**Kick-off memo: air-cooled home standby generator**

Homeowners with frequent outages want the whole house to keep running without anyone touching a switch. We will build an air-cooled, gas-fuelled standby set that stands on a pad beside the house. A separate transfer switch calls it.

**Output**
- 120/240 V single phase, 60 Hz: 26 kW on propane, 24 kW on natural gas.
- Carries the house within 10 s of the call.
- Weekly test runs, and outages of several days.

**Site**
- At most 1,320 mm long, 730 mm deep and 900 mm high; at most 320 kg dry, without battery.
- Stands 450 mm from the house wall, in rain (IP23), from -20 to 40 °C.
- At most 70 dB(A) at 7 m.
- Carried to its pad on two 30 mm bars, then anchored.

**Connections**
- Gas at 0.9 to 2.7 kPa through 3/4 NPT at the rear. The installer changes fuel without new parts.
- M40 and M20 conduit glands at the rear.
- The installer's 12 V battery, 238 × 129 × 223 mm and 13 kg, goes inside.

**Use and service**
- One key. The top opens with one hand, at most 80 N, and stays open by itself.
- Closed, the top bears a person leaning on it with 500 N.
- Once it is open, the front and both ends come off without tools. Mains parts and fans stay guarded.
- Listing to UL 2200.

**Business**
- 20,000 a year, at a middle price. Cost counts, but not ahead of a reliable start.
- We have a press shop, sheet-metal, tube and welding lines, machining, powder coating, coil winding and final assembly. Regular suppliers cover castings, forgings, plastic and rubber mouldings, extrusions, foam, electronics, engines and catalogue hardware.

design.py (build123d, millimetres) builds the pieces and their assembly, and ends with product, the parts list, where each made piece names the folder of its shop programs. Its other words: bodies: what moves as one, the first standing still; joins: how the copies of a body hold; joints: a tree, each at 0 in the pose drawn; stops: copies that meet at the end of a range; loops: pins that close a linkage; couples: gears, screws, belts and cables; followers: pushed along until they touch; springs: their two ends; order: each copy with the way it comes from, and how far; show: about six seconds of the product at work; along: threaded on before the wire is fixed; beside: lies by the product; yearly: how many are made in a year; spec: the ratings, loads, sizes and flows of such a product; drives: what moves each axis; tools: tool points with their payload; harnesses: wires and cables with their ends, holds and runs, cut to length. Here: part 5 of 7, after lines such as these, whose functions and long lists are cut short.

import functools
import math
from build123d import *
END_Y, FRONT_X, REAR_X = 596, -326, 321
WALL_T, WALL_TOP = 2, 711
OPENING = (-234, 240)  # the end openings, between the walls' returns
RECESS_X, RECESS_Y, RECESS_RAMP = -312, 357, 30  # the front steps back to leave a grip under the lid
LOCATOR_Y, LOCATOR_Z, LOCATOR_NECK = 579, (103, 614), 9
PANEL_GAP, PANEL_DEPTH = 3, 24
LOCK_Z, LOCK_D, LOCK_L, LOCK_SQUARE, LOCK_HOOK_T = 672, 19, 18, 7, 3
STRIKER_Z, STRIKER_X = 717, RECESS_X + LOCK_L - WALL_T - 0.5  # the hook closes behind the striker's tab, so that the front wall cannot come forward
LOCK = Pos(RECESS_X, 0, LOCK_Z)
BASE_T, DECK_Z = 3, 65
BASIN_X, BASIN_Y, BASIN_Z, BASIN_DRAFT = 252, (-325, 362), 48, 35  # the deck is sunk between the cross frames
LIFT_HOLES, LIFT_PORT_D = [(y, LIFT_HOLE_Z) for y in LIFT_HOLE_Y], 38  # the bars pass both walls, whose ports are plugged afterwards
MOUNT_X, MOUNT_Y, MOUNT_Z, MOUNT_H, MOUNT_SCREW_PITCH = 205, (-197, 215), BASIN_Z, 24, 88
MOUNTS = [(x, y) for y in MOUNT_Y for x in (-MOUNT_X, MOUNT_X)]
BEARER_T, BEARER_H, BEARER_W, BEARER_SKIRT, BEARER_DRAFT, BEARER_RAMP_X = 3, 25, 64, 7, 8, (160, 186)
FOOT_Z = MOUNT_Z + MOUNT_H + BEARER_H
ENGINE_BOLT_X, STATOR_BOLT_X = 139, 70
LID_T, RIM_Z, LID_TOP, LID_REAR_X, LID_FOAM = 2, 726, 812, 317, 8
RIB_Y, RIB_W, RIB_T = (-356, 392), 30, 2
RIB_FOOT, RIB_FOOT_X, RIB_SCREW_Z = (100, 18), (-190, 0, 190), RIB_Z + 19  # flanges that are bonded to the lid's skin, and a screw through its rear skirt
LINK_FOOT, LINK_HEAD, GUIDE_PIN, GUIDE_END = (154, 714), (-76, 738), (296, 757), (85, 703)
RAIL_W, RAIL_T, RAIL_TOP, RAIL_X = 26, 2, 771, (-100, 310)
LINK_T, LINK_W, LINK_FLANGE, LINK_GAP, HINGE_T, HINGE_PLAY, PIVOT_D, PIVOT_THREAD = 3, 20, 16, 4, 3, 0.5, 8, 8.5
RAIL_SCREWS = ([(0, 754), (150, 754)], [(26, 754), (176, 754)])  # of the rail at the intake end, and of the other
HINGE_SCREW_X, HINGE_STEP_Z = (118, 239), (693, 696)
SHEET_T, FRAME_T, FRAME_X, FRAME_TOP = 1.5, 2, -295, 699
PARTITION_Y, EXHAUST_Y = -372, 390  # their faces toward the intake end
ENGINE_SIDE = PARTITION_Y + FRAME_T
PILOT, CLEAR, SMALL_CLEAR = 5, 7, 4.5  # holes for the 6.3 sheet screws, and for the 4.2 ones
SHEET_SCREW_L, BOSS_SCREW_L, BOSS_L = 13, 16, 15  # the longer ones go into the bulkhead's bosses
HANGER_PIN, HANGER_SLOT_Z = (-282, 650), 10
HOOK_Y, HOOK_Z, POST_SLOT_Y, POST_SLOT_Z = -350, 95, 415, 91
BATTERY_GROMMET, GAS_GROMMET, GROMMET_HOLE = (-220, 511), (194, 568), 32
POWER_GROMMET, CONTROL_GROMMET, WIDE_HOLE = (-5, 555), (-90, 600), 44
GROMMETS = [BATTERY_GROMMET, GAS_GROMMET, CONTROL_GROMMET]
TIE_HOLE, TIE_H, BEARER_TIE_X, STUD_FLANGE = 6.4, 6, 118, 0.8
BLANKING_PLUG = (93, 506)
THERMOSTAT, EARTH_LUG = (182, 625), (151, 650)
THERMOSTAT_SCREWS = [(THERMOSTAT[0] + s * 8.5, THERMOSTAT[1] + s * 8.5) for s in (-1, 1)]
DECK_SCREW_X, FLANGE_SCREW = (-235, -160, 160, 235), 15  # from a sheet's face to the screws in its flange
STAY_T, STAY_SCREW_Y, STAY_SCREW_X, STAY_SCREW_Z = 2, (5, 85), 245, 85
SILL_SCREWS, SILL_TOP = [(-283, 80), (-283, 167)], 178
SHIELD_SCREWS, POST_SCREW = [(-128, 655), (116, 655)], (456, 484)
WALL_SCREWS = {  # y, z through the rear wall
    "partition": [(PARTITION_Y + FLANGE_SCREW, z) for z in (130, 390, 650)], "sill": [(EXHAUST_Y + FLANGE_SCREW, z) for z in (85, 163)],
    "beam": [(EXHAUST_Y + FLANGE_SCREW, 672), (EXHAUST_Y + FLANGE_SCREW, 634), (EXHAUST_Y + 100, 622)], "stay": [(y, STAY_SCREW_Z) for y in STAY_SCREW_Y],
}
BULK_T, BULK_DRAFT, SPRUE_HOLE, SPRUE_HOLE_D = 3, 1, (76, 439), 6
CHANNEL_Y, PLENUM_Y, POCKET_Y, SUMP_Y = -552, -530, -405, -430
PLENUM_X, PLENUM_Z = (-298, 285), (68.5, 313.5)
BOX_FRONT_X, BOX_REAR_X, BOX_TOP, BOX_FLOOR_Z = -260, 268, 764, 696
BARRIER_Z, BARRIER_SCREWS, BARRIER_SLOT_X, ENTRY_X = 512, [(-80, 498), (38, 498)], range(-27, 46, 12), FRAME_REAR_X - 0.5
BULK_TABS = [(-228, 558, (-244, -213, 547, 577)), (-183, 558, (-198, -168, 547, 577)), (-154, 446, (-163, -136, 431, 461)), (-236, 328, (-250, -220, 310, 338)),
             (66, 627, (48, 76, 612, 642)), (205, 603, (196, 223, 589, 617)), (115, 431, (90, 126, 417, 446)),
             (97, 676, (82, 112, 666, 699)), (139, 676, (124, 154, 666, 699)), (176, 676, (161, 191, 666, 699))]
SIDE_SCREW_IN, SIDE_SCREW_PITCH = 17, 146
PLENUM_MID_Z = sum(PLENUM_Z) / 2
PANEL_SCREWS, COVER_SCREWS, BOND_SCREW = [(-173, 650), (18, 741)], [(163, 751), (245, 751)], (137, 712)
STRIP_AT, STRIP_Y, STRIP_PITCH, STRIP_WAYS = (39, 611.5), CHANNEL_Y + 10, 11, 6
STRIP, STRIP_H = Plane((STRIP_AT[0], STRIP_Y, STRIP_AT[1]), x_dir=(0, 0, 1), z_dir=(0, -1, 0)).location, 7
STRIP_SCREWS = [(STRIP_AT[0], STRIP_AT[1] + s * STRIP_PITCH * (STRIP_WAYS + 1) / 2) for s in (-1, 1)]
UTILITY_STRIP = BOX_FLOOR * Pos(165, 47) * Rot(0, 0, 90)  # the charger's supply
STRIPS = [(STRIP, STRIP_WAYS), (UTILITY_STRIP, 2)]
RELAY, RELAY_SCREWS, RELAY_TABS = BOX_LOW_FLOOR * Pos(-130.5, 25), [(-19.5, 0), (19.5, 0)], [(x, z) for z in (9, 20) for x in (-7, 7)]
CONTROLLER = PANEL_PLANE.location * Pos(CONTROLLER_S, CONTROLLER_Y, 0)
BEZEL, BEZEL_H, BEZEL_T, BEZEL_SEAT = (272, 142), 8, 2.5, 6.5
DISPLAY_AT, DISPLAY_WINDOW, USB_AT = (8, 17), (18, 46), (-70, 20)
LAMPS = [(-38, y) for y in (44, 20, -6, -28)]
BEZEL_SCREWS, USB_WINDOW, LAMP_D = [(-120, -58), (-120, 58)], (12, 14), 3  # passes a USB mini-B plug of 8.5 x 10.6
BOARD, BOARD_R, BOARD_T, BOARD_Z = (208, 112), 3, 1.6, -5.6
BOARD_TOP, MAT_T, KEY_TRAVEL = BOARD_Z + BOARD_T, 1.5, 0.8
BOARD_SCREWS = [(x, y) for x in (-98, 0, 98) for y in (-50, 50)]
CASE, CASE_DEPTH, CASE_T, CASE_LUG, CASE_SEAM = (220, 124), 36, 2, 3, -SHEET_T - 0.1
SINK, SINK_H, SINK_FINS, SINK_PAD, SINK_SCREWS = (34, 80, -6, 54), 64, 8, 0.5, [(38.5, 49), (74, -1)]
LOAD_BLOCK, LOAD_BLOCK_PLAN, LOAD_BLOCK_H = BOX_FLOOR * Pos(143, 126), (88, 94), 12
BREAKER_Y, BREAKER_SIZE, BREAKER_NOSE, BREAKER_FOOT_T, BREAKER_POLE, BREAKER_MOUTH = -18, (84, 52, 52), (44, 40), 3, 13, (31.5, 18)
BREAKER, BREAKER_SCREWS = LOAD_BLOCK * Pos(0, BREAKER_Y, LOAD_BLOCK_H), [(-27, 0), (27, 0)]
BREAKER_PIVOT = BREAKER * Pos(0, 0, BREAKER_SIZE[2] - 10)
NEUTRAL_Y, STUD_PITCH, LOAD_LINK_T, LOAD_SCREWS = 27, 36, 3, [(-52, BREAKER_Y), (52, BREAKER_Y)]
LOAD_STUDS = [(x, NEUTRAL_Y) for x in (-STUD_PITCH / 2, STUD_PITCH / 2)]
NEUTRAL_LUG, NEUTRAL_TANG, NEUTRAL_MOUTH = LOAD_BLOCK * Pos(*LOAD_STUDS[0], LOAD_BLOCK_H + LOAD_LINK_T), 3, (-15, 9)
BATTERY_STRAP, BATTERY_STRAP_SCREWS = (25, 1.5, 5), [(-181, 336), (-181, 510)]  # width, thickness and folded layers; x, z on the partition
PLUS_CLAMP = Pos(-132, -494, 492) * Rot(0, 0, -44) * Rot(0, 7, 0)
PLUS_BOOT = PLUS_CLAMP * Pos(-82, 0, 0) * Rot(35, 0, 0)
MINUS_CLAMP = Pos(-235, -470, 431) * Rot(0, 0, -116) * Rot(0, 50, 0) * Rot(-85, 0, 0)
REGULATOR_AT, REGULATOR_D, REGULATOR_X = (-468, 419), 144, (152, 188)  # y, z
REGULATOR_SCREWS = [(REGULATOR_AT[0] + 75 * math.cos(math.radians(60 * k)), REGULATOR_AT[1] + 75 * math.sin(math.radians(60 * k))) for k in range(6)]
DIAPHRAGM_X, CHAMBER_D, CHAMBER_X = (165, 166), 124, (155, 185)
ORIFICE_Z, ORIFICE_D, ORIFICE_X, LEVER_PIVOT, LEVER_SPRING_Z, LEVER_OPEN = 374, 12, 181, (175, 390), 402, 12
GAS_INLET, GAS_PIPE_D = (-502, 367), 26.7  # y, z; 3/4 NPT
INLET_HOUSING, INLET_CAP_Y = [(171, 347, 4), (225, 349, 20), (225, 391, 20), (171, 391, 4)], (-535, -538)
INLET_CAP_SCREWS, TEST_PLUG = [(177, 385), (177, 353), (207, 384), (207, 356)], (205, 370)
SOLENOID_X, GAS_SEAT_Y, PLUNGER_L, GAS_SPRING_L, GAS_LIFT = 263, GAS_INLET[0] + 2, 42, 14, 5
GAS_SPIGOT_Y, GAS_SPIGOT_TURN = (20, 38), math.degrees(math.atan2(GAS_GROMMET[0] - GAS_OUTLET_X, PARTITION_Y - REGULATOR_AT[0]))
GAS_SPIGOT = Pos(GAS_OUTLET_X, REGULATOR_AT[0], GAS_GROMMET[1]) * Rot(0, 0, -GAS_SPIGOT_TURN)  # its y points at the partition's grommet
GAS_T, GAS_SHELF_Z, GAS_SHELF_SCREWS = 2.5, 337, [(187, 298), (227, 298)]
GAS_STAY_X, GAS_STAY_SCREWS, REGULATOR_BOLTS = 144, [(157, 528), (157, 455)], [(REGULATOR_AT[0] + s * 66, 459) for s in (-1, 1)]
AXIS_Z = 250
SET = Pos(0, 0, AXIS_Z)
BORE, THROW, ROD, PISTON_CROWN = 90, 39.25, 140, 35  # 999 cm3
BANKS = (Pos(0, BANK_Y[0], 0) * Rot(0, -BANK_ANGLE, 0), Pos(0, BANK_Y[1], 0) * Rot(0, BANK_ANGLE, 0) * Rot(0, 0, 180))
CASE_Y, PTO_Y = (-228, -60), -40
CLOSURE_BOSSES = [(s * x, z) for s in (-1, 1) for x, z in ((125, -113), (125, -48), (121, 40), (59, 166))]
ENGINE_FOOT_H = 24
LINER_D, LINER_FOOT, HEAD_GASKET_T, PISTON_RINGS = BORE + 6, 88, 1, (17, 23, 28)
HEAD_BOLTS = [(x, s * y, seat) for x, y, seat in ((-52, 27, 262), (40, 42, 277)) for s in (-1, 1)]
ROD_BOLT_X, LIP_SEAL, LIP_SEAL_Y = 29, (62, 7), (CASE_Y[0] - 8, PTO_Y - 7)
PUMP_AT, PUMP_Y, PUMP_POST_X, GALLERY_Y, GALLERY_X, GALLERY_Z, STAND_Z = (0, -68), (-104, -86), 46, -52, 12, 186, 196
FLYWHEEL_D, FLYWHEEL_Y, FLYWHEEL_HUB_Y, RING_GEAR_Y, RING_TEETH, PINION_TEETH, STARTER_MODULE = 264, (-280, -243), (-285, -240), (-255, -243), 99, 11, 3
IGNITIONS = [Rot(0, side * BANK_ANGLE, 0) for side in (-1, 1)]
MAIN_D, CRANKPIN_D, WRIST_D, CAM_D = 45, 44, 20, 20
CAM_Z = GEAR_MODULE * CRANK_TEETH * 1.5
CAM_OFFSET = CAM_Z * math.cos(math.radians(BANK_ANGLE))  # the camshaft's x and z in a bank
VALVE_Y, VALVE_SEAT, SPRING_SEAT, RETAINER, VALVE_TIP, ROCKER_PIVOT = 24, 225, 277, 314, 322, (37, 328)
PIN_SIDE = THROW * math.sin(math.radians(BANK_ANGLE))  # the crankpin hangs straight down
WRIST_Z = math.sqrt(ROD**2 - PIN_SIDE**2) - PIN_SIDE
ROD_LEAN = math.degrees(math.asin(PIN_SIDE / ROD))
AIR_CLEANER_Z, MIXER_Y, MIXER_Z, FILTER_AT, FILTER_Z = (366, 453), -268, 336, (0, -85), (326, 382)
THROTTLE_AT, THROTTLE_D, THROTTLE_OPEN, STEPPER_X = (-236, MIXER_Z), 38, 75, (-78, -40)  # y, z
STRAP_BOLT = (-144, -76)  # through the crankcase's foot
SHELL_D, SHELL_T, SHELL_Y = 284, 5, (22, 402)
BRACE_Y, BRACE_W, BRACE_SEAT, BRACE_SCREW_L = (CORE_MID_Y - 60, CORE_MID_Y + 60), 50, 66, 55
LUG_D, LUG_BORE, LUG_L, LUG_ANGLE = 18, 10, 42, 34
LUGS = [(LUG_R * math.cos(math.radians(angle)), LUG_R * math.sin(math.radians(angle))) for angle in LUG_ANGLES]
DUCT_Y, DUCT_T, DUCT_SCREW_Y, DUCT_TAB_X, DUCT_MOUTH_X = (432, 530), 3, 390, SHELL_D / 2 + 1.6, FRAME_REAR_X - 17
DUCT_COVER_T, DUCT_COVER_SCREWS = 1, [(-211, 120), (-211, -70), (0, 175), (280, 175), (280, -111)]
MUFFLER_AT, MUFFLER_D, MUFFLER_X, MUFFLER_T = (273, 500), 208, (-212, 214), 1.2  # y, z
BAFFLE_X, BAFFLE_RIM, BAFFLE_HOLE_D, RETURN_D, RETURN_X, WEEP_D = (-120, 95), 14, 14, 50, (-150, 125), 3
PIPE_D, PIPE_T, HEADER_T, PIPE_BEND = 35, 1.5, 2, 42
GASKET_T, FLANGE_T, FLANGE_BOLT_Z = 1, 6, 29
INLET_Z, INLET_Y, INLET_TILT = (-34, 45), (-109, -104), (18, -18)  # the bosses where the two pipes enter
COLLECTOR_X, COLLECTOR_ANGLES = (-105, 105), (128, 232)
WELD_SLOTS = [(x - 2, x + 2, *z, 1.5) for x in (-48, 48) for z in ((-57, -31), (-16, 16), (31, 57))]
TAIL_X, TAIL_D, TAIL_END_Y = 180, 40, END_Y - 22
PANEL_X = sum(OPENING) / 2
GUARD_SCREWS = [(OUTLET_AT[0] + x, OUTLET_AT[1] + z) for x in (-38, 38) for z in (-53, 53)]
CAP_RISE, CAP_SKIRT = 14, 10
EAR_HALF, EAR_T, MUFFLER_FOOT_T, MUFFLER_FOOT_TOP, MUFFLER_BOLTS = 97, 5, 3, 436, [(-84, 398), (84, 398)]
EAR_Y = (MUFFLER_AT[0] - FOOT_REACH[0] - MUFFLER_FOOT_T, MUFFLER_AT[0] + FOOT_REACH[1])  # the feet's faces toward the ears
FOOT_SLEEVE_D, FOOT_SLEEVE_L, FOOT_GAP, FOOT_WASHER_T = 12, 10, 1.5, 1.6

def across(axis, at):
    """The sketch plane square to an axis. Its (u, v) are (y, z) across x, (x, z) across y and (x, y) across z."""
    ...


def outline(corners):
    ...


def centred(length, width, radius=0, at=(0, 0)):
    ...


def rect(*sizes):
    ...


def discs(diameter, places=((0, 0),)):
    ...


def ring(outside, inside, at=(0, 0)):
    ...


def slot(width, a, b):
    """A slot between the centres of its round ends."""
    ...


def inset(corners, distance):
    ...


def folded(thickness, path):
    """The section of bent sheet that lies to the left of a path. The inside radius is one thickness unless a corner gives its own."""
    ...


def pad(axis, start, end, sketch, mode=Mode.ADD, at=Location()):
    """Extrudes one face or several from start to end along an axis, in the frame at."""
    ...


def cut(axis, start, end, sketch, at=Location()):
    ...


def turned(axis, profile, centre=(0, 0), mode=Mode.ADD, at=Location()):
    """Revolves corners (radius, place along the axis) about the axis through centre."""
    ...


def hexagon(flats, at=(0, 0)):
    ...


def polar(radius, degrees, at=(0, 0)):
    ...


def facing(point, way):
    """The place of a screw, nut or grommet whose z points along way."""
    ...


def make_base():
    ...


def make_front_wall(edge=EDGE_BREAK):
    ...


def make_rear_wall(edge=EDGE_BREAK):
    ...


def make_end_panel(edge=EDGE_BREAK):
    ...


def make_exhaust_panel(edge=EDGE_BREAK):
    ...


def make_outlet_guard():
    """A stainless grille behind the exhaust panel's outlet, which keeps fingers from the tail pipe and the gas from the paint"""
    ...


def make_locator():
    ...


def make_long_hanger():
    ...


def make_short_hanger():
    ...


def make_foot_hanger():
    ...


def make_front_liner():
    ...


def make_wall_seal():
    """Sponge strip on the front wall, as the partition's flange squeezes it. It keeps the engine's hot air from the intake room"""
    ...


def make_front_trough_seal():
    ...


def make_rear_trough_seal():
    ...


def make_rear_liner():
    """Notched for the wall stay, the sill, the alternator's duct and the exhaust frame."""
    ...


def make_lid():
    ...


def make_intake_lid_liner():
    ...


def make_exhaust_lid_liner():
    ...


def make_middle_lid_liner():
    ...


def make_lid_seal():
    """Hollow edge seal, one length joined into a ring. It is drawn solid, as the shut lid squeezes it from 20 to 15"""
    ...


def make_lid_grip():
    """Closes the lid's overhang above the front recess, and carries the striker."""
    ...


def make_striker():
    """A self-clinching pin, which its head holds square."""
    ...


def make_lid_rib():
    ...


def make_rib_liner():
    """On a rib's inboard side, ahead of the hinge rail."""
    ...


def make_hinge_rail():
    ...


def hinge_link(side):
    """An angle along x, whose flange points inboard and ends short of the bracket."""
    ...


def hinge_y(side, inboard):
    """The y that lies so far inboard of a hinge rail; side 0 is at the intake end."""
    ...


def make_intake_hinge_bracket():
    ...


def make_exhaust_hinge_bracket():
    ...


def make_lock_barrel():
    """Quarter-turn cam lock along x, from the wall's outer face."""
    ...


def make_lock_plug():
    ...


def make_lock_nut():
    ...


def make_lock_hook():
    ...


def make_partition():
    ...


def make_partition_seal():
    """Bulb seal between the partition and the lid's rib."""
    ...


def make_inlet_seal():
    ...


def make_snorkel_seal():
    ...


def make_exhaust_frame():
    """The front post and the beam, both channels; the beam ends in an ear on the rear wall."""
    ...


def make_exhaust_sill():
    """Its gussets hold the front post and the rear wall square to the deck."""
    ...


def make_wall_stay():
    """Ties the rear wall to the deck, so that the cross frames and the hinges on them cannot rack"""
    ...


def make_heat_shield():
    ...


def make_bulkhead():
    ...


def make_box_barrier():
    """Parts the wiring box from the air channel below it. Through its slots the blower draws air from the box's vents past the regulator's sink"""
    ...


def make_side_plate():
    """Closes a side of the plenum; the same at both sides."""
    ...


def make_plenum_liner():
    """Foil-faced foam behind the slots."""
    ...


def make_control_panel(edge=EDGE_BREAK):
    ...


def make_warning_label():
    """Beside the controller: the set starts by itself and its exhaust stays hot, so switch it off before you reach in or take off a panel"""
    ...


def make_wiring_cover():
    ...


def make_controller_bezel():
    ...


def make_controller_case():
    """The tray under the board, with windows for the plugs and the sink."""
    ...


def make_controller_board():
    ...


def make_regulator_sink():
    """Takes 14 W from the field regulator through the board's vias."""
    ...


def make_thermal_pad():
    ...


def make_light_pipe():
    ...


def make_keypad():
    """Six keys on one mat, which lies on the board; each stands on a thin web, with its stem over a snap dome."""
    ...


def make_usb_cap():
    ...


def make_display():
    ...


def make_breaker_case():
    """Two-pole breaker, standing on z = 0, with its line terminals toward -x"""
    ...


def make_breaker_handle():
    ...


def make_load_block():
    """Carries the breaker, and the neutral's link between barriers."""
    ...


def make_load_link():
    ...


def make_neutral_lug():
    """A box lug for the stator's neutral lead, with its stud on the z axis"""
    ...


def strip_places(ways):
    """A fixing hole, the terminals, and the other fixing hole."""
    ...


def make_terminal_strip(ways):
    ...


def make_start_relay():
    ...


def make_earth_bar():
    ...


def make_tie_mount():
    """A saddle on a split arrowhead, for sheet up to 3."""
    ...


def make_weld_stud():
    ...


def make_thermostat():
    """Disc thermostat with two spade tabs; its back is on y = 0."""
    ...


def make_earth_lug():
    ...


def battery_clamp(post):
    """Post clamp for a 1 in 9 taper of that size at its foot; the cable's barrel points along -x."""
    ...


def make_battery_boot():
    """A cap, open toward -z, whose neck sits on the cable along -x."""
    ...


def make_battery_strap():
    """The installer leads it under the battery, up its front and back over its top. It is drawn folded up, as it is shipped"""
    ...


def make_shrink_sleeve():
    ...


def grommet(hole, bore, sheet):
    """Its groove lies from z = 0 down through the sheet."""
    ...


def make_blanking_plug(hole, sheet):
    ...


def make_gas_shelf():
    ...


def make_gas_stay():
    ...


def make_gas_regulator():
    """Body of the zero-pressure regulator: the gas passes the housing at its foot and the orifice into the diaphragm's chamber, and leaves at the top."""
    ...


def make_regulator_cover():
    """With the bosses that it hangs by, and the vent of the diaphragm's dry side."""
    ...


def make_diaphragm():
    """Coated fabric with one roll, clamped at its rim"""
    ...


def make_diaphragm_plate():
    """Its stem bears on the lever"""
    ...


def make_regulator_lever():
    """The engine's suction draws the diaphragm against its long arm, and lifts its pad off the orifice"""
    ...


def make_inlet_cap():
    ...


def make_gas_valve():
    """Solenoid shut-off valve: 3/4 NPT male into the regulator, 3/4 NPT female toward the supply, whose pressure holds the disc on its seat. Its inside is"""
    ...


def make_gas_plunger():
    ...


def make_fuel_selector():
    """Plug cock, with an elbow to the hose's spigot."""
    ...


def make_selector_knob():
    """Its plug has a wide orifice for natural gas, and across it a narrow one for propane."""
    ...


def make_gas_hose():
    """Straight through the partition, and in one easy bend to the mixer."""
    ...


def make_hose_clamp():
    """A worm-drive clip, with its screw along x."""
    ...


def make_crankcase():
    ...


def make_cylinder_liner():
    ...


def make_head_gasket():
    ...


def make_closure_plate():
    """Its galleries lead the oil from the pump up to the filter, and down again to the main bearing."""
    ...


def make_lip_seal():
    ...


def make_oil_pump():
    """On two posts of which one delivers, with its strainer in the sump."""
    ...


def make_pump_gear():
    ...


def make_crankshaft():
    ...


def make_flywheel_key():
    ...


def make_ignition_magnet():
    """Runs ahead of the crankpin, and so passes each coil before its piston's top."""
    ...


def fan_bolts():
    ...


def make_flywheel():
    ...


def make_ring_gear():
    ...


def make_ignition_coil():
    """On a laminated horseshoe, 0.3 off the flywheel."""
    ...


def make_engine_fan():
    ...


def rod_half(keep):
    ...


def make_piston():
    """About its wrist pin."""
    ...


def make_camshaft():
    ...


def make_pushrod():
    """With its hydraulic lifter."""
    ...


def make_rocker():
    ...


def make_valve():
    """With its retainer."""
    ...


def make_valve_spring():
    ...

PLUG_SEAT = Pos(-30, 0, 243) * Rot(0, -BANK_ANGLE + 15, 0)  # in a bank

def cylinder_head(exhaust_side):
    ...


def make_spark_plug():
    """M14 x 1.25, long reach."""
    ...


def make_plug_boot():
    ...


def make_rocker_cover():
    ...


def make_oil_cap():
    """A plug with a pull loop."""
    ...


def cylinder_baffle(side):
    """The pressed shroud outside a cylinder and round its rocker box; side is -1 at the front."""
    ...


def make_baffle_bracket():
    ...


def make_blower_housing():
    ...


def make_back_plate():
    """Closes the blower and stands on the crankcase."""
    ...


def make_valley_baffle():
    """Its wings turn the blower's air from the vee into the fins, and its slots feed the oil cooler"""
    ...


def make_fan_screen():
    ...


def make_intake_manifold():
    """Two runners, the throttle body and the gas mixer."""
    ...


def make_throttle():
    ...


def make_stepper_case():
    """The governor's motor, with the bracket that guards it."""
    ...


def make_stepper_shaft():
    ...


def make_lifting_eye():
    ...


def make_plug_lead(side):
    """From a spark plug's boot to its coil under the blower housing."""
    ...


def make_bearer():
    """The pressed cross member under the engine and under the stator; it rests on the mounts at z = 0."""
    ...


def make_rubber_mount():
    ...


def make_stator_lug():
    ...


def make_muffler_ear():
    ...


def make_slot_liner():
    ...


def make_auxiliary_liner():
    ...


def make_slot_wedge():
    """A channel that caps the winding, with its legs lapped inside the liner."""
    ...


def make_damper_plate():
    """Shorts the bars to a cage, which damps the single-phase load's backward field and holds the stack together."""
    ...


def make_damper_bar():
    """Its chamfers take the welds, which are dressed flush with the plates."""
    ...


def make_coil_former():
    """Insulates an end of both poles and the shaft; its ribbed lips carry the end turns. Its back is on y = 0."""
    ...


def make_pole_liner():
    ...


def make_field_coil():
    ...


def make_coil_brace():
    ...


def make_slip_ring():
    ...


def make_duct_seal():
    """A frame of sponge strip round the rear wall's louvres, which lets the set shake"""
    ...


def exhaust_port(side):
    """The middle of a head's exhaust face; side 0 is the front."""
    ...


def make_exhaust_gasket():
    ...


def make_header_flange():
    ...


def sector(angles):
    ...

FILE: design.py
def collector_pressing(length, angles):
    boss, sides = [(0, -32), (49, -32), (25, 0, 6), (0, 0)], []
    for wall in (0, PIPE_T):
        with BuildPart(mode=Mode.PRIVATE) as side:
            pad("x", *length, discs(MUFFLER_D + 2 * (PIPE_T - wall)))
            for y, z, tilt in zip(INLET_Y, INLET_Z, INLET_TILT):
                turned("z", [boss[0], *inset(boss, wall)[1:3], (0, -wall)], at=Pos(0, y, z) * Rot(90 + tilt, 0, 0))
                fillet(side.edges(Select.NEW), 8 + wall)
        sides.append(side.part)
    with BuildPart() as part:
        add(sides[0])
        add(sides[1], mode=Mode.SUBTRACT)
        pad("x", *length, sector(angles), Mode.INTERSECT)
    return part.part


def make_muffler_collector():
    """The pressed saddle that carries both pipes over the shell's inlet."""
    with BuildPart() as part:
        add(collector_pressing(COLLECTOR_X, COLLECTOR_ANGLES))
        cut("y", -MUFFLER_D, 0, discs(PIPE_D + 0.4, [(0, z) for z in INLET_Z]) + [rect(*sizes) for sizes in WELD_SLOTS])
    return part.part


def make_muffler_cap(skirt=CAP_SKIRT):
    """A shallow dome whose skirt laps over the shell; z = 0 is the shell's end."""
    r = MUFFLER_D / 2
    with BuildPart() as part:
        revolve(Plane.XZ.location * folded(MUFFLER_T, [(0, CAP_RISE), (45, CAP_RISE, 300), (r, 9, 8), (r, -skirt)]), Axis.Z)
    return part.part


def baffle_pressing(depth=BAFFLE_RIM):
    """A disc whose rim is spot welded into the shell"""
    rim = MUFFLER_D / 2 - MUFFLER_T
    with BuildPart() as part:
        revolve(Plane.XZ.location * folded(MUFFLER_T, [(0, 0), (rim, 0, 4), (rim, depth)]), Axis.Z)
    return part.part


def baffle_holes():
    return [polar(65, 30 * k) for k in range(12)]


def make_muffler_wall():
    with BuildPart() as part:
        add(baffle_pressing())
        cut("z", 0, MUFFLER_T, discs(RETURN_D + 0.2))
    return part.part


def make_muffler_baffle():
    with BuildPart() as part:
        add(make_muffler_wall())
        cut("z", 0, MUFFLER_T, discs(BAFFLE_HOLE_D, baffle_holes()))
    return part.part


def make_return_tube():
    with BuildPart() as part:
        pad("x", *RETURN_X, ring(RETURN_D, RETURN_D - 2 * PIPE_T))
    return part.part


def make_tail_pipe():
    """Blows straight out through the exhaust panel's outlet, in a sheath of cooling air"""
    with BuildPart() as part:
        pad("y", 0, TAIL_END_Y - MUFFLER_AT[0], ring(TAIL_D, TAIL_D - 2 * PIPE_T))
    return part.part


def make_muffler_foot():
    """It slides along its sleeves as the hot headers grow, and its slots let the shell grow across them."""
    bolt_z = MUFFLER_BOLTS[0][1]
    with BuildPart() as part:
        pad("y", 0, MUFFLER_FOOT_T, rect(-EAR_HALF - 1, EAR_HALF + 1, bolt_z - 13, MUFFLER_FOOT_TOP, 3))
        cut("y", 0, MUFFLER_FOOT_T, [slot(FOOT_SLEEVE_D + 0.2, (x - 1.5, z), (x + 1.5, z)) for x, z in MUFFLER_BOLTS] + discs(SHELL_D + 20, [(0, AXIS_Z)]))
    return part.part


# ---------------------------------------------------------------- standard parts

HEX_SIZES = {6: (10, 4, 5.2), 8: (13, 5.3, 6.8), 10: (16, 6.4, 8.4), 12: (18, 7.5, 10.8)}  # across flats, head, nut
NYLON_NUT_H, LOCK_WASHER_T = {6: 7, 10: 11.4}, 2.5


def make_bolt(d, length):
    with BuildPart() as part:
        pad("z", 0, HEX_SIZES[d][1], hexagon(HEX_SIZES[d][0]))
        pad("z", -length, 0, discs(d))
    return part.part


def make_cap_screw(d, length, head, key):
    with BuildPart() as part:
        turned("z", [(0, -length), (d / 2 - 0.6, -length), (d / 2, 0.6 - length), (d / 2, 0), (head / 2, 0), (head / 2, d, 0.8), (0, d)])
        cut("z", 0.45 * d, d, hexagon(key))
    return part.part


def make_dowel(d, length):
    with BuildPart() as part:
        pad("z", 0, length, discs(d))
        chamfer(part.edges().filter_by(GeomType.CIRCLE), d / 10)
    return part.part


def make_nut(d):
    with BuildPart() as part:
        pad("z", 0, HEX_SIZES[d][2], hexagon(HEX_SIZES[d][0]))
        cut("z", 0, HEX_SIZES[d][2], discs(d))
    return part.part


def make_nylon_nut(d):
    """ISO 7040."""
    (flats, _, body), top = HEX_SIZES[d], NYLON_NUT_H[d]
    with BuildPart() as part:
        add(make_nut(d))
        turned("z", [(d / 2, body), (0.47 * flats, body), (0.4 * flats, top), (d / 2, top)])
    return part.part


def make_flange_nut():
    """ISO 4161 M8."""
    with BuildPart() as part:
        turned("z", [(0, 0), (8.9, 0), (8.9, 1.2), (6.4, 2.4), (0, 2.4)])
        pad("z", 0, 8, hexagon(13))
        cut("z", 0, 8, discs(8))
    return part.part


def make_spring_nut(d):
    with BuildPart() as part:
        pad("z", 0, 0.7, outline(centred(2 * d, 3 * d, 1)))
        cut("z", 0, 0.7, discs(0.78 * d) + [rect(s * 0.35 * d, s * 0.55 * d, -d, d) for s in (-1, 1)])
    return part.part


def make_ring(outside, inside, height):
    with BuildPart() as part:
        pad("z", 0, height, ring(outside, inside))
    return part.part


def make_pan_screw(d, length, head, height):
    with BuildPart() as part:
        turned("z", [(0, -length), (d / 2 - 0.5, -length), (d / 2, 0.5 - length), (d / 2, 0), (head / 2, 0), (head / 2, 0.6 * height),
                     (0.45 * head, 0.85 * height), (0.33 * head, height), (0, height)])
        for turn in (0, 90):
            cut("z", height / 2, height, Rot(0, 0, turn) * outline(centred(head / 2, d / 5)))
    return part.part


def make_sheet_screw(length):
    with BuildPart() as part:
        turned("z", [(0, -length), (2.45, -length), (3.15, 2 - length), (3.15, 0), (6.5, 0), (6.5, 1), (4, 1.6), (0, 1.6)])
        pad("z", 1, 5.5, hexagon(8))
    return part.part


def make_shoulder_screw(shoulder):
    """The shoulder's end is on z = 0, with the M6 thread below it."""
    with BuildPart() as part:
        turned("z", [(0, -PIVOT_THREAD), (3, -PIVOT_THREAD), (3, 0), (PIVOT_D / 2, 0), (PIVOT_D / 2, shoulder), (6.5, shoulder), (6.5, shoulder + 3, 1), (0, shoulder + 3)])
        cut("z", shoulder, shoulder + 3, hexagon(4))
    return part.part


# ---------------------------------------------------------------- where the fasteners stand

UP, DOWN, FRONT, REAR, INTAKE, EXHAUST = (0, 0, 1), (0, 0, -1), (-1, 0, 0), (1, 0, 0), (0, -1, 0), (0, 1, 0)
INBOARD = (EXHAUST, INTAKE)  # from each hinge


def on_y(y, places, way=INTAKE, lift=0):
    return [facing((x, y, z + lift), way) for x, z in places]


EXHAUST_PANEL = Pos(PANEL_X, END_Y, BASE_T)
SIDE_SCREWS = [(x, PLENUM_MID_Z + s * SIDE_SCREW_PITCH / 2) for x in (PLENUM_X[0] + SIDE_SCREW_IN, PLENUM_X[1] - SIDE_SCREW_IN) for s in (-1, 1)]
SHEET_SCREWS = {
    "mounts": [Pos(x, y + s * MOUNT_SCREW_PITCH / 2, MOUNT_Z + 2) for x, y in MOUNTS for s in (-1, 1)],
    "partition": [Pos(x, PARTITION_Y + FLANGE_SCREW, DECK_Z + FRAME_T) for x in DECK_SCREW_X],
    "sill": [Pos(x, EXHAUST_Y + FLANGE_SCREW, DECK_Z + SHEET_T) for x in DECK_SCREW_X],
    "exhaust frame": on_y(EXHAUST_Y - SHEET_T, SILL_SCREWS),
    "heat shield": on_y(EXHAUST_Y - SHEET_T, SHIELD_SCREWS),
    "post": [facing((FRAME_X, *POST_SCREW), FRONT)],
    "rear wall": [facing((REAR_X, y, z), REAR) for screws in WALL_SCREWS.values() for y, z in screws],
    "wall stay": [Pos(STAY_SCREW_X, y, DECK_Z + STAY_T) for y in STAY_SCREW_Y],
    "barrier": on_y(PARTITION_Y - SHEET_T, BARRIER_SCREWS),
    "bulkhead": on_y(PARTITION_Y - BULK_T, [tab[:2] for tab in BULK_TABS]),
    "side plates": on_y(PLENUM_Y, SIDE_SCREWS),
    "gas stay": on_y(PARTITION_Y - GAS_T, GAS_STAY_SCREWS),
    "earth lug": on_y(PARTITION_Y - 3, [EARTH_LUG]),
    "battery strap": on_y(PARTITION_Y - BATTERY_STRAP[1], BATTERY_STRAP_SCREWS),
    "bond": on_y(CHANNEL_Y, [BOND_SCREW]),
    "load block": [LOAD_BLOCK * Pos(x, y, 3) for x, y in LOAD_SCREWS],
    "intake hinge": on_y(ENGINE_SIDE + HINGE_T, [(x, HINGE_STEP_Z[0] - FLANGE_SCREW) for x in HINGE_SCREW_X], EXHAUST),
    "exhaust hinge": on_y(EXHAUST_Y - HINGE_T, [(x, HINGE_STEP_Z[1] - FLANGE_SCREW) for x in HINGE_SCREW_X]),
    "rails": [at for side in (0, 1) for at in on_y(hinge_y(side, RAIL_T - RAIL_W), RAIL_SCREWS[side], INBOARD[side])],
    "ribs": [facing((LID_REAR_X, y, RIB_SCREW_Z), REAR) for y in RIB_Y],
}
BOSS_SCREWS = {
    "gas shelf": on_y(PLENUM_Y - GAS_T, GAS_SHELF_SCREWS),
    "control panel": on_y(CHANNEL_Y - SHEET_T, PANEL_SCREWS),
    "wiring cover": on_y(CHANNEL_Y - SHEET_T, COVER_SCREWS),
}
SMALL_SCREWS = {
    "duct cover": on_y(DUCT_Y[1] + DUCT_COVER_T, DUCT_COVER_SCREWS, EXHAUST, AXIS_Z),
    "bezel": [CONTROLLER * Pos(x, y, BEZEL_SEAT) for x, y in BEZEL_SCREWS],
    "utility strip": [UTILITY_STRIP * Pos(*place, STRIP_H) for place in strip_places(2)[::3]],
    "relay": [RELAY * Pos(*place, 3) for place in RELAY_SCREWS],
    "links": [LOAD_BLOCK * Pos(0, NEUTRAL_Y, LOAD_BLOCK_H + LOAD_LINK_T)],
    "guard": [EXHAUST_PANEL * at for at in on_y(0, GUARD_SCREWS, EXHAUST)],
}
FLANGE_NUTS = {
    "mounts": [Pos(x, y, MOUNT_Z + MOUNT_H + BEARER_T) for x, y in MOUNTS],
    "stator foot": [Pos(s * STATOR_BOLT_X, MOUNT_Y[1], FOOT_Z + SHELL_T) for s in (-1, 1)],
    "muffler": [at for y in EAR_Y for at in on_y(y - FOOT_GAP - EAR_T, MUFFLER_BOLTS)],
    "studs": [NEUTRAL_LUG * Pos(0, 0, NEUTRAL_TANG), NEUTRAL_LUG * Pos(STUD_PITCH, 0)],
    "intake pin": on_y(PARTITION_Y, [HANGER_PIN]),
    "exhaust pin": on_y(EXHAUST_Y, [HANGER_PIN]),
}
TERMINALS = [[at * Pos(*place, STRIP_H) for place in strip_places(ways)[1:-1]] for at, ways in STRIPS]
SPRING_NUTS = {  # under the wiring box's floors, by the size of the hole
    CLEAR: [LOAD_BLOCK * facing((x, y, -BULK_T), DOWN) for x, y in LOAD_SCREWS],
    SMALL_CLEAR: [at * facing((*place, -BULK_T), DOWN) for at, places in ((RELAY, RELAY_SCREWS), (UTILITY_STRIP, strip_places(2)[::3])) for place in places],
}
TIE_MOUNTS = {
    "Base-1": [Pos(x, y, BASIN_Z) * Rot(0, 0, turn) for x, y, turn in ((170, -75, -20), (-120, 140, -90), (-150, -125, -90))],
    "Bearer-2": [Pos(BEARER_TIE_X, MOUNT_Y[1], FOOT_Z) * Rot(0, 0, -90)],
    "Partition-1": [Plane((x, ENGINE_SIDE, z), x_dir=along, z_dir=EXHAUST).location for x, z, along in (
        (-120, 470, (1, 0, 0.85)), (-120, 540, (-0.5, 0, -1)), (-230, 295, DOWN), (-275, 295, DOWN), (-120, 95, REAR), (140, 95, REAR), (262, 295, UP), (66, 478, FRONT),
        (-172, 160, DOWN))],
}
EARTH_STUDS = {
    "Partition-1": [facing((-200, ENGINE_SIDE, 200), EXHAUST), facing((8, PARTITION_Y, 680), INTAKE)],
    "Control panel-1": [facing((50, -530, BOX_TOP - SHEET_T), DOWN)],
    "Wiring cover-1": [facing((190, -505, BOX_TOP - SHEET_T), DOWN)],
}
STATOR_BOLTS = on_y(SHELL_Y[0] + LUG_L + LOCK_WASHER_T, LUGS, EXHAUST, AXIS_Z)
BRACKET_NUTS = on_y(SHELL_Y[1] - LUG_L - LOCK_WASHER_T, LUGS, INTAKE, AXIS_Z)
EAR_BOLTS = [at for y in EAR_Y for at in on_y(y - FOOT_GAP + FOOT_SLEEVE_L + FOOT_WASHER_T, MUFFLER_BOLTS, EXHAUST)]
DUCT_BOLTS = [facing((way[0] * (DUCT_TAB_X + DUCT_T), DUCT_SCREW_Y, AXIS_Z), way) for way in (FRONT, REAR)]
BRACES = [SET * Pos(0, y, 0) * Rot(0, turn, 0) for turn in (0, 180) for y in BRACE_Y]
STRAP_HEAD = Pos(*STRAP_BOLT, FOOT_Z + ENGINE_FOOT_H)
ENGINE_NUTS = [Pos(s * ENGINE_BOLT_X, MOUNT_Y[0], FOOT_Z + ENGINE_FOOT_H) for s in (-1, 1)]
LOCATORS = [facing((x, s * LOCATOR_Y, z), way) for x, way in zip(OPENING, (REAR, FRONT)) for s in (-1, 1) for z in LOCATOR_Z]
FLANGES = [Pos(exhaust_port(side)) for side in (0, 1)]
FLANGE_BOLTS = [at * facing((0, GASKET_T + FLANGE_T + LOCK_WASHER_T, s * FLANGE_BOLT_Z), EXHAUST) for at in FLANGES for s in (-1, 1)]
RODS = [SET * bank * Pos(-PIN_SIDE, 0, -PIN_SIDE) * Rot(0, ROD_LEAN, 0) for bank in BANKS]
PISTONS = [SET * bank * Pos(0, 0, WRIST_Z) for bank in BANKS]
VALVE_PLACES = [SET * bank * Pos(0, s * VALVE_Y, 0) for bank in BANKS for s in (-1, 1)]
LEVER_SPRING, LEVER_SPRING_L = facing((LEVER_PIVOT[0] + 1, REGULATOR_AT[0], LEVER_SPRING_Z), REAR), CHAMBER_X[1] - LEVER_PIVOT[0] - 1
GAS_SPRING = facing((SOLENOID_X, GAS_SEAT_Y + PLUNGER_L, GAS_INLET[1]), EXHAUST)
LINK_LEAN = math.degrees(math.atan2(LINK_HEAD[1] - LINK_FOOT[1], LINK_HEAD[0] - LINK_FOOT[0]))
LINKS = [across("y", hinge_y(side, LINK_GAP + LINK_T / 2)).location * Pos(*LINK_FOOT) * Rot(0, 0, LINK_LEAN) for side in (0, 1)]
BRACKET_IN = LINK_GAP + LINK_T + HINGE_PLAY

if __name__ == "__main__":
    sheet_screw, small_screw, m8_nut, m6_nut = make_sheet_screw(SHEET_SCREW_L), make_pan_screw(4.2, 13, 8, 3.5), make_nut(8), make_nut(6)
    locator, locator_screw, board_screw, strip_screw = make_locator(), make_pan_screw(4.8, 16, 9.1, 4), make_pan_screw(2.9, 13, 5.5, 2.4), make_pan_screw(4, 5, 8, 3.1)

    sink_screw, light_pipe, tie_mount, weld_stud = make_pan_screw(2.9, 9.5, 5.5, 2.4), make_light_pipe(), make_tie_mount(), make_weld_stud()
    long_hanger, rib, rib_liner, rail = make_long_hanger(), make_lid_rib(), make_rib_liner(), make_hinge_rail()
    foot_pivot, head_pivot, guide_pin = make_shoulder_screw(4), make_shoulder_screw(8), make_shoulder_screw(10)
    side_plate, load_link, boot, cable_grommet = make_side_plate(), make_load_link(), make_battery_boot(), grommet(GROMMET_HOLE, 24, FRAME_T)
    rod, rod_cap, rod_bolt, piston, piston_ring = rod_half(Keep.TOP), rod_half(Keep.BOTTOM), make_cap_screw(8, 35, 13, 6), make_piston(), make_ring(BORE - 0.06, BORE - 7, 2)
    pushrod, rocker, valve, valve_spring = make_pushrod(), make_rocker(), make_valve(), make_valve_spring()
    cylinder_liner, head_gasket, lip_seal, ignition_coil = make_cylinder_liner(), make_head_gasket(), make_lip_seal(), make_ignition_coil()
    rocker_cover, oil_cap, spark_plug, plug_boot = make_rocker_cover(), make_oil_cap(), make_spark_plug(), make_plug_boot()
    bearer, mount, lug, ear, field_coil, slip_ring = make_bearer(), make_rubber_mount(), make_stator_lug(), make_muffler_ear(), make_field_coil(), make_slip_ring()
    main_liner, auxiliary_liner, wedge, pole_liner = make_slot_liner(), make_auxiliary_liner(), make_slot_wedge(), make_pole_liner()
    damper_plate, damper_bar, former, brace, brace_screw = make_damper_plate(), make_damper_bar(), make_coil_former(), make_coil_brace(), make_cap_screw(8, BRACE_SCREW_L, 13, 6)
    flange, cap, gasket, muffler_foot = make_header_flange(), make_muffler_cap(), make_exhaust_gasket(), make_muffler_foot()
    bolts = {size: make_bolt(*size) for size in ((6, 12), (8, 20), (8, 25), (8, 35), (8, 40), (8, 60), (8, 70), (10, 20), (10, 40), (10, 90))}
    m10_nut, flange_nut, m4_screw, hose_clamp = make_nylon_nut(10), make_flange_nut(), make_pan_screw(4, 12, 8, 3.1), make_hose_clamp()

    assembly = Compound(children=[
        make_base(),  # Base-1
        make_front_wall(),  # Front wall-1
        make_front_liner(),  # Front liner-1
        make_wall_seal(),  # Wall seal-1
        make_front_trough_seal(),  # Front trough seal-1
        Pos(0, PARTITION_Y - 22, HANGER_PIN[1] - HANGER_SLOT_Z) * long_hanger,  # Long hanger-1
        Pos(0, POST_SLOT_Y, POST_SLOT_Z) * long_hanger,  # Long hanger-2
        Pos(0, EXHAUST_Y - 35, HANGER_PIN[1] - HANGER_SLOT_Z) * make_short_hanger(),  # Short hanger-1
        Pos(0, HOOK_Y, HOOK_Z) * make_foot_hanger(),  # Foot hanger-1
        LOCK * make_lock_barrel(),  # Lock barrel-1
        LOCK * make_lock_plug(),  # Lock plug-1
        LOCK * make_lock_nut(),  # Lock nut-1
        LOCK * make_lock_hook(),  # Lock hook-1
        LOCK * facing((LOCK_L + LOCK_HOOK_T, 0, 0), REAR) * make_pan_screw(5, 8, 9.5, 3.7),  # Hook screw-1
        make_rear_wall(),  # Rear wall-1
        make_rear_liner(),  # Rear liner-1
        make_rear_trough_seal(),  # Rear trough seal-1
        *[facing((x, *at), way) * make_blanking_plug(LIFT_PORT_D, WALL_T) for x, way in ((RECESS_X, FRONT), (REAR_X, REAR)) for at in LIFT_HOLES],  # Lifting plug
        SET * make_duct_seal(),  # Duct seal-1
        facing((REAR_X, *GAS_INLET), REAR) * grommet(WIDE_HOLE, 27, WALL_T),  # Pipe grommet-1
        *[at * locator for at in LOCATORS],  # Locator
        *[at * Pos(0, 0, 8) * locator_screw for at in LOCATORS],  # Locator screw
        EXHAUST_PANEL * make_exhaust_panel(),  # Exhaust panel-1
        EXHAUST_PANEL * make_outlet_guard(),  # Outlet guard-1
        Plane((REAR_X + PANEL_DEPTH + 0.5, END_Y, (OPENING[1] - OPENING[0]) / 2 - PANEL_GAP), x_dir=DOWN, z_dir=INTAKE).location * make_end_panel(),  # Intake panel-1

        make_lid(),  # Lid-1
        make_intake_lid_liner(),  # Intake lid liner-1
        make_middle_lid_liner(),  # Middle lid liner-1
        make_exhaust_lid_liner(),  # Exhaust lid liner-1
        make_lid_seal(),  # Lid seal-1
        make_lid_grip(),  # Lid grip-1
        facing((STRIKER_X - WALL_T, 0, STRIKER_Z), REAR) * make_striker(),  # Striker-1
        *[Pos(0, y, 0) * rib for y in RIB_Y],  # Lid rib
        *[Pos(0, hinge_y(side, LID_FOAM / 2 - RAIL_W), 0) * rib_liner for side in (0, 1)],  # Rib liner
        *[Pos(0, hinge_y(side, -RAIL_W / 2), 0) * rail for side in (0, 1)],  # Hinge rail
        LINKS[0] * hinge_link(0),  # Intake hinge link-1
        LINKS[1] * hinge_link(1),  # Exhaust hinge link-1
        make_intake_hinge_bracket(),  # Intake hinge bracket-1
        make_exhaust_hinge_bracket(),  # Exhaust hinge bracket-1
        *[on_y(hinge_y(side, BRACKET_IN), [LINK_FOOT], INBOARD[1 - side])[0] * foot_pivot for side in (0, 1)],  # Foot pivot
        *[on_y(hinge_y(side, BRACKET_IN), [LINK_FOOT], INBOARD[1 - side])[0] * make_ring(16, PIVOT_D + 0.2, HINGE_PLAY - 0.1) for side in (0, 1)],  # Pivot washer
        *[on_y(hinge_y(side, 0), [LINK_HEAD], INBOARD[side])[0] * head_pivot for side in (0, 1)],  # Head pivot
        *[on_y(hinge_y(side, BRACKET_IN), [GUIDE_PIN], INBOARD[1 - side])[0] * guide_pin for side in (0, 1)],  # Guide pin
        *[at * m6_nut for side in (0, 1) for at in on_y(hinge_y(side, BRACKET_IN + HINGE_T), [LINK_FOOT, GUIDE_PIN], INBOARD[side])],  # M6 nut
        *[on_y(hinge_y(side, -RAIL_T), [LINK_HEAD], INBOARD[1 - side])[0] * m6_nut for side in (0, 1)],  # M6 nut

        make_partition(),  # Partition-1
        Pos(0, RIB_Y[0], FRAME_TOP) * make_partition_seal(),  # Partition seal-1
        SET * make_inlet_seal(),  # Inlet seal-1
        make_snorkel_seal(),  # Snorkel seal-1
        *[at * cable_grommet for at in on_y(PARTITION_Y, GROMMETS)],  # Grommet
        on_y(PARTITION_Y, [POWER_GROMMET])[0] * grommet(WIDE_HOLE, 35, FRAME_T),  # Power grommet-1
        on_y(PARTITION_Y, [BLANKING_PLUG])[0] * make_blanking_plug(GROMMET_HOLE, FRAME_T),  # Blanking plug-1
        make_battery_strap(),  # Battery strap-1
        make_exhaust_frame(),  # Exhaust frame-1
        make_exhaust_sill(),  # Exhaust sill-1
        make_wall_stay(),  # Wall stay-1
        make_heat_shield(),  # Heat shield-1
        *[on_y(y + FRAME_T, [HANGER_PIN], EXHAUST)[0] * bolts[8, 40] for y in (PARTITION_Y, EXHAUST_Y)],  # Hanger pin

        make_bulkhead(),  # Bulkhead-1
        make_box_barrier(),  # Box barrier-1
        Pos(PLENUM_X[0], 0, PLENUM_MID_Z) * side_plate,  # Side plate-1
        Pos(PLENUM_X[1], 0, PLENUM_MID_Z) * Rot(0, 180, 0) * side_plate,  # Side plate-2
        make_plenum_liner(),  # Plenum liner-1
        make_control_panel(),  # Control panel-1
        make_warning_label(),  # Warning label-1
        make_wiring_cover(),  # Wiring cover-1
        CONTROLLER * make_controller_bezel(),  # Controller bezel-1
        CONTROLLER * make_controller_case(),  # Controller case-1
        CONTROLLER * Pos(0, 0, BOARD_Z) * make_controller_board(),  # Controller board-1
        *[CONTROLLER * facing((x, y, BOARD_Z - CASE_T), DOWN) * board_screw for x, y in BOARD_SCREWS],  # Board screw
        CONTROLLER * make_regulator_sink(),  # Regulator sink-1
        CONTROLLER * make_thermal_pad(),  # Thermal pad-1
        *[CONTROLLER * Pos(x, y, BOARD_TOP) * sink_screw for x, y in SINK_SCREWS],  # Sink screw
        *[CONTROLLER * Pos(x, y) * light_pipe for x, y in LAMPS],  # Light pipe
        CONTROLLER * make_keypad(),  # Keypad-1
        CONTROLLER * make_display(),  # Display-1
        CONTROLLER * Pos(*USB_AT, BEZEL_H) * make_usb_cap(),  # USB cap-1
        BREAKER * make_breaker_case(),  # Breaker case-1
        BREAKER_PIVOT * Rot(0, -25, 0) * make_breaker_handle(),  # Breaker handle-1
        *[BREAKER * Pos(x, y, BREAKER_FOOT_T) * small_screw for x, y in BREAKER_SCREWS],  # Breaker screw
        LOAD_BLOCK * make_load_block(),  # Load block-1
        LOAD_BLOCK * Pos(0, NEUTRAL_Y, LOAD_BLOCK_H) * Rot(0, 0, 90) * load_link,  # Load link-1
        NEUTRAL_LUG * make_neutral_lug(),  # Neutral lug-1
        *[LOAD_BLOCK * Pos(x, y, LOAD_BLOCK_H) * Rot(180, 0, 0) * bolts[8, 20] for x, y in LOAD_STUDS],  # Load stud
        STRIP * make_terminal_strip(STRIP_WAYS),  # Terminal strip-1
        *[at * make_pan_screw(4.2, 19, 8, 3.5) for at in on_y(STRIP_Y - STRIP_H, STRIP_SCREWS)],  # Strip screw
        UTILITY_STRIP * make_terminal_strip(2),  # Utility strip-1
        *[at * strip_screw for strip in TERMINALS for at in strip],  # Terminal screw
        RELAY * make_start_relay(),  # Start relay-1
        make_earth_bar(),  # Earth bar-1
        Pos(THERMOSTAT[0], PARTITION_Y, THERMOSTAT[1]) * make_thermostat(),  # Thermostat-1
        *[at * sink_screw for at in on_y(PARTITION_Y - 1, THERMOSTAT_SCREWS)],  # Thermostat screw
        Pos(EARTH_LUG[0], PARTITION_Y, EARTH_LUG[1]) * make_earth_lug(),  # Earth lug-1
        PLUS_CLAMP * battery_clamp(19.5),  # Plus clamp-1
        PLUS_CLAMP * make_shrink_sleeve(),  # Plus sleeve-1
        PLUS_BOOT * boot,  # Plus boot-1
        MINUS_CLAMP * battery_clamp(17.9),  # Minus clamp-1
        MINUS_CLAMP * boot,  # Minus boot-1

        make_gas_shelf(),  # Gas shelf-1
        make_gas_stay(),  # Gas stay-1
        make_gas_regulator(),  # Gas regulator-1
        make_regulator_cover(),  # Regulator cover-1
        make_diaphragm(),  # Diaphragm-1
        make_diaphragm_plate(),  # Diaphragm plate-1
        make_regulator_lever(),  # Regulator lever-1
        LEVER_SPRING * make_ring(7, 6, LEVER_SPRING_L),  # Regulator spring-1
        make_inlet_cap(),  # Inlet cap-1
        *[at * m4_screw for at in [facing((DIAPHRAGM_X[0] - 5, y, z), FRONT) for y, z in REGULATOR_SCREWS] + on_y(INLET_CAP_Y[1], INLET_CAP_SCREWS)],  # Regulator screw
        on_y(INLET_CAP_Y[1], [TEST_PLUG])[0] * make_bolt(6, 3),  # Test plug-1
        *[facing((GAS_STAY_X - GAS_T, y, z), FRONT) * bolts[6, 12] for y, z in REGULATOR_BOLTS],  # Regulator bolt
        make_gas_valve(),  # Gas valve-1
        on_y(GAS_INLET[0] + 18, [(SOLENOID_X, GAS_INLET[1])], EXHAUST)[0] * make_ring(38, 14, 44),  # Gas valve coil-1
        make_gas_plunger(),  # Gas plunger-1
        GAS_SPRING * make_ring(9, 7.6, GAS_SPRING_L),  # Plunger spring-1
        make_fuel_selector(),  # Fuel selector-1
        make_selector_knob(),  # Selector knob-1
        make_gas_hose(),  # Gas hose-1
        GAS_SPIGOT * across("y", sum(GAS_SPIGOT_Y) / 2).location * hose_clamp,  # Hose clamp-1
        SET * across("x", 39).location * Pos(MIXER_Y, MIXER_Z) * hose_clamp,  # Hose clamp-2

        SET * make_crankcase(),  # Crankcase-1
        *[SET * bank * cylinder_liner for bank in BANKS],  # Cylinder liner
        SET * make_closure_plate(),  # Closure plate-1
        *[at * bolts[8, 35] for at in on_y(CASE_Y[1] + 14, CLOSURE_BOSSES, EXHAUST, AXIS_Z)],  # Closure bolt
        *[facing((0, y, AXIS_Z), way) * lip_seal for y, way in ((LIP_SEAL_Y[0], EXHAUST), (PTO_Y, INTAKE))],  # Lip seal
        SET * make_oil_pump(),  # Oil pump-1
        SET * Pos(0, 0, PUMP_AT[1]) * make_pump_gear(),  # Pump gear-1
        SET * make_crankshaft(),  # Crankshaft-1
        SET * make_flywheel(),  # Flywheel-1
        SET * make_flywheel_key(),  # Flywheel key-1
        facing((0, FLYWHEEL_HUB_Y[0], AXIS_Z), INTAKE) * make_ring(48, 13, 5),  # Flywheel washer-1
        facing((0, FLYWHEEL_HUB_Y[0] - 5, AXIS_Z), INTAKE) * make_bolt(12, 35),  # Flywheel bolt-1
        SET * make_ring_gear(),  # Ring gear-1
        SET * make_ignition_magnet(),  # Ignition magnet-1
        *[SET * at * ignition_coil for at in IGNITIONS],  # Ignition coil
        SET * make_engine_fan(),  # Engine fan-1
        *[at * bolts[6, 12] for at in on_y(FLYWHEEL_Y[0] - 3, fan_bolts(), INTAKE, AXIS_Z)],  # Fan bolt
        SET * Pos(0, 0, CAM_Z) * make_camshaft(),  # Camshaft-1
        *[at * rod for at in RODS],  # Connecting rod
        *[at * rod_cap for at in RODS],  # Rod cap
        *[at * facing((s * ROD_BOLT_X, 0, -21), DOWN) * rod_bolt for at in RODS for s in (-1, 1)],  # Rod bolt
        *[at * piston for at in PISTONS],  # Piston
        *[at * Pos(0, 0, z) * piston_ring for at in PISTONS for z in PISTON_RINGS],  # Piston ring
        *[at * facing((0, -36, 0), EXHAUST) * make_ring(WRIST_D, 12, 72) for at in PISTONS],  # Wrist pin
        *[at * Pos(CAM_OFFSET, 0, 0) * pushrod for at in VALVE_PLACES],  # Pushrod
        *[at * rocker for at in VALVE_PLACES],  # Rocker
        *[at * valve for at in VALVE_PLACES],  # Valve
        *[at * Pos(0, 0, SPRING_SEAT) * valve_spring for at in VALVE_PLACES],  # Valve spring
        *[SET * bank * head_gasket for bank in BANKS],  # Head gasket
        SET * BANKS[0] * cylinder_head(1),  # Front head-1
        SET * BANKS[1] * cylinder_head(-1),  # Rear head-1
        *[SET * bank * Pos(seat) * bolts[10, 90] for bank in BANKS for seat in HEAD_BOLTS],  # Head bolt
        *[SET * bank * rocker_cover for bank in BANKS],  # Rocker cover
        *[SET * bank * oil_cap for bank in BANKS],  # Oil cap
        *[SET * bank * PLUG_SEAT * spark_plug for bank in BANKS],  # Spark plug
        *[SET * bank * PLUG_SEAT * plug_boot for bank in BANKS],  # Plug boot
        SET * make_plug_lead(-1),  # Front plug lead-1
        SET * make_plug_lead(1),  # Rear plug lead-1
        SET * BANKS[0] * make_lifting_eye(),  # Lifting eye-1
        SET * cylinder_baffle(-1),  # Front baffle-1
        SET * cylinder_baffle(1),  # Rear baffle-1
        SET * make_baffle_bracket(),  # Baffle bracket-1
        SET * make_back_plate(),  # Back plate-1
        SET * make_valley_baffle(),  # Valley baffle-1
        SET * make_blower_housing(),  # Blower housing-1
        SET * make_fan_screen(),  # Fan screen-1
        SET * make_intake_manifold(),  # Intake manifold-1
        SET * Pos(0, *THROTTLE_AT) * make_throttle(),  # Throttle-1
        SET * make_stepper_case(),  # Stepper case-1
        SET * Pos(0, *THROTTLE_AT) * make_stepper_shaft(),  # Stepper shaft-1
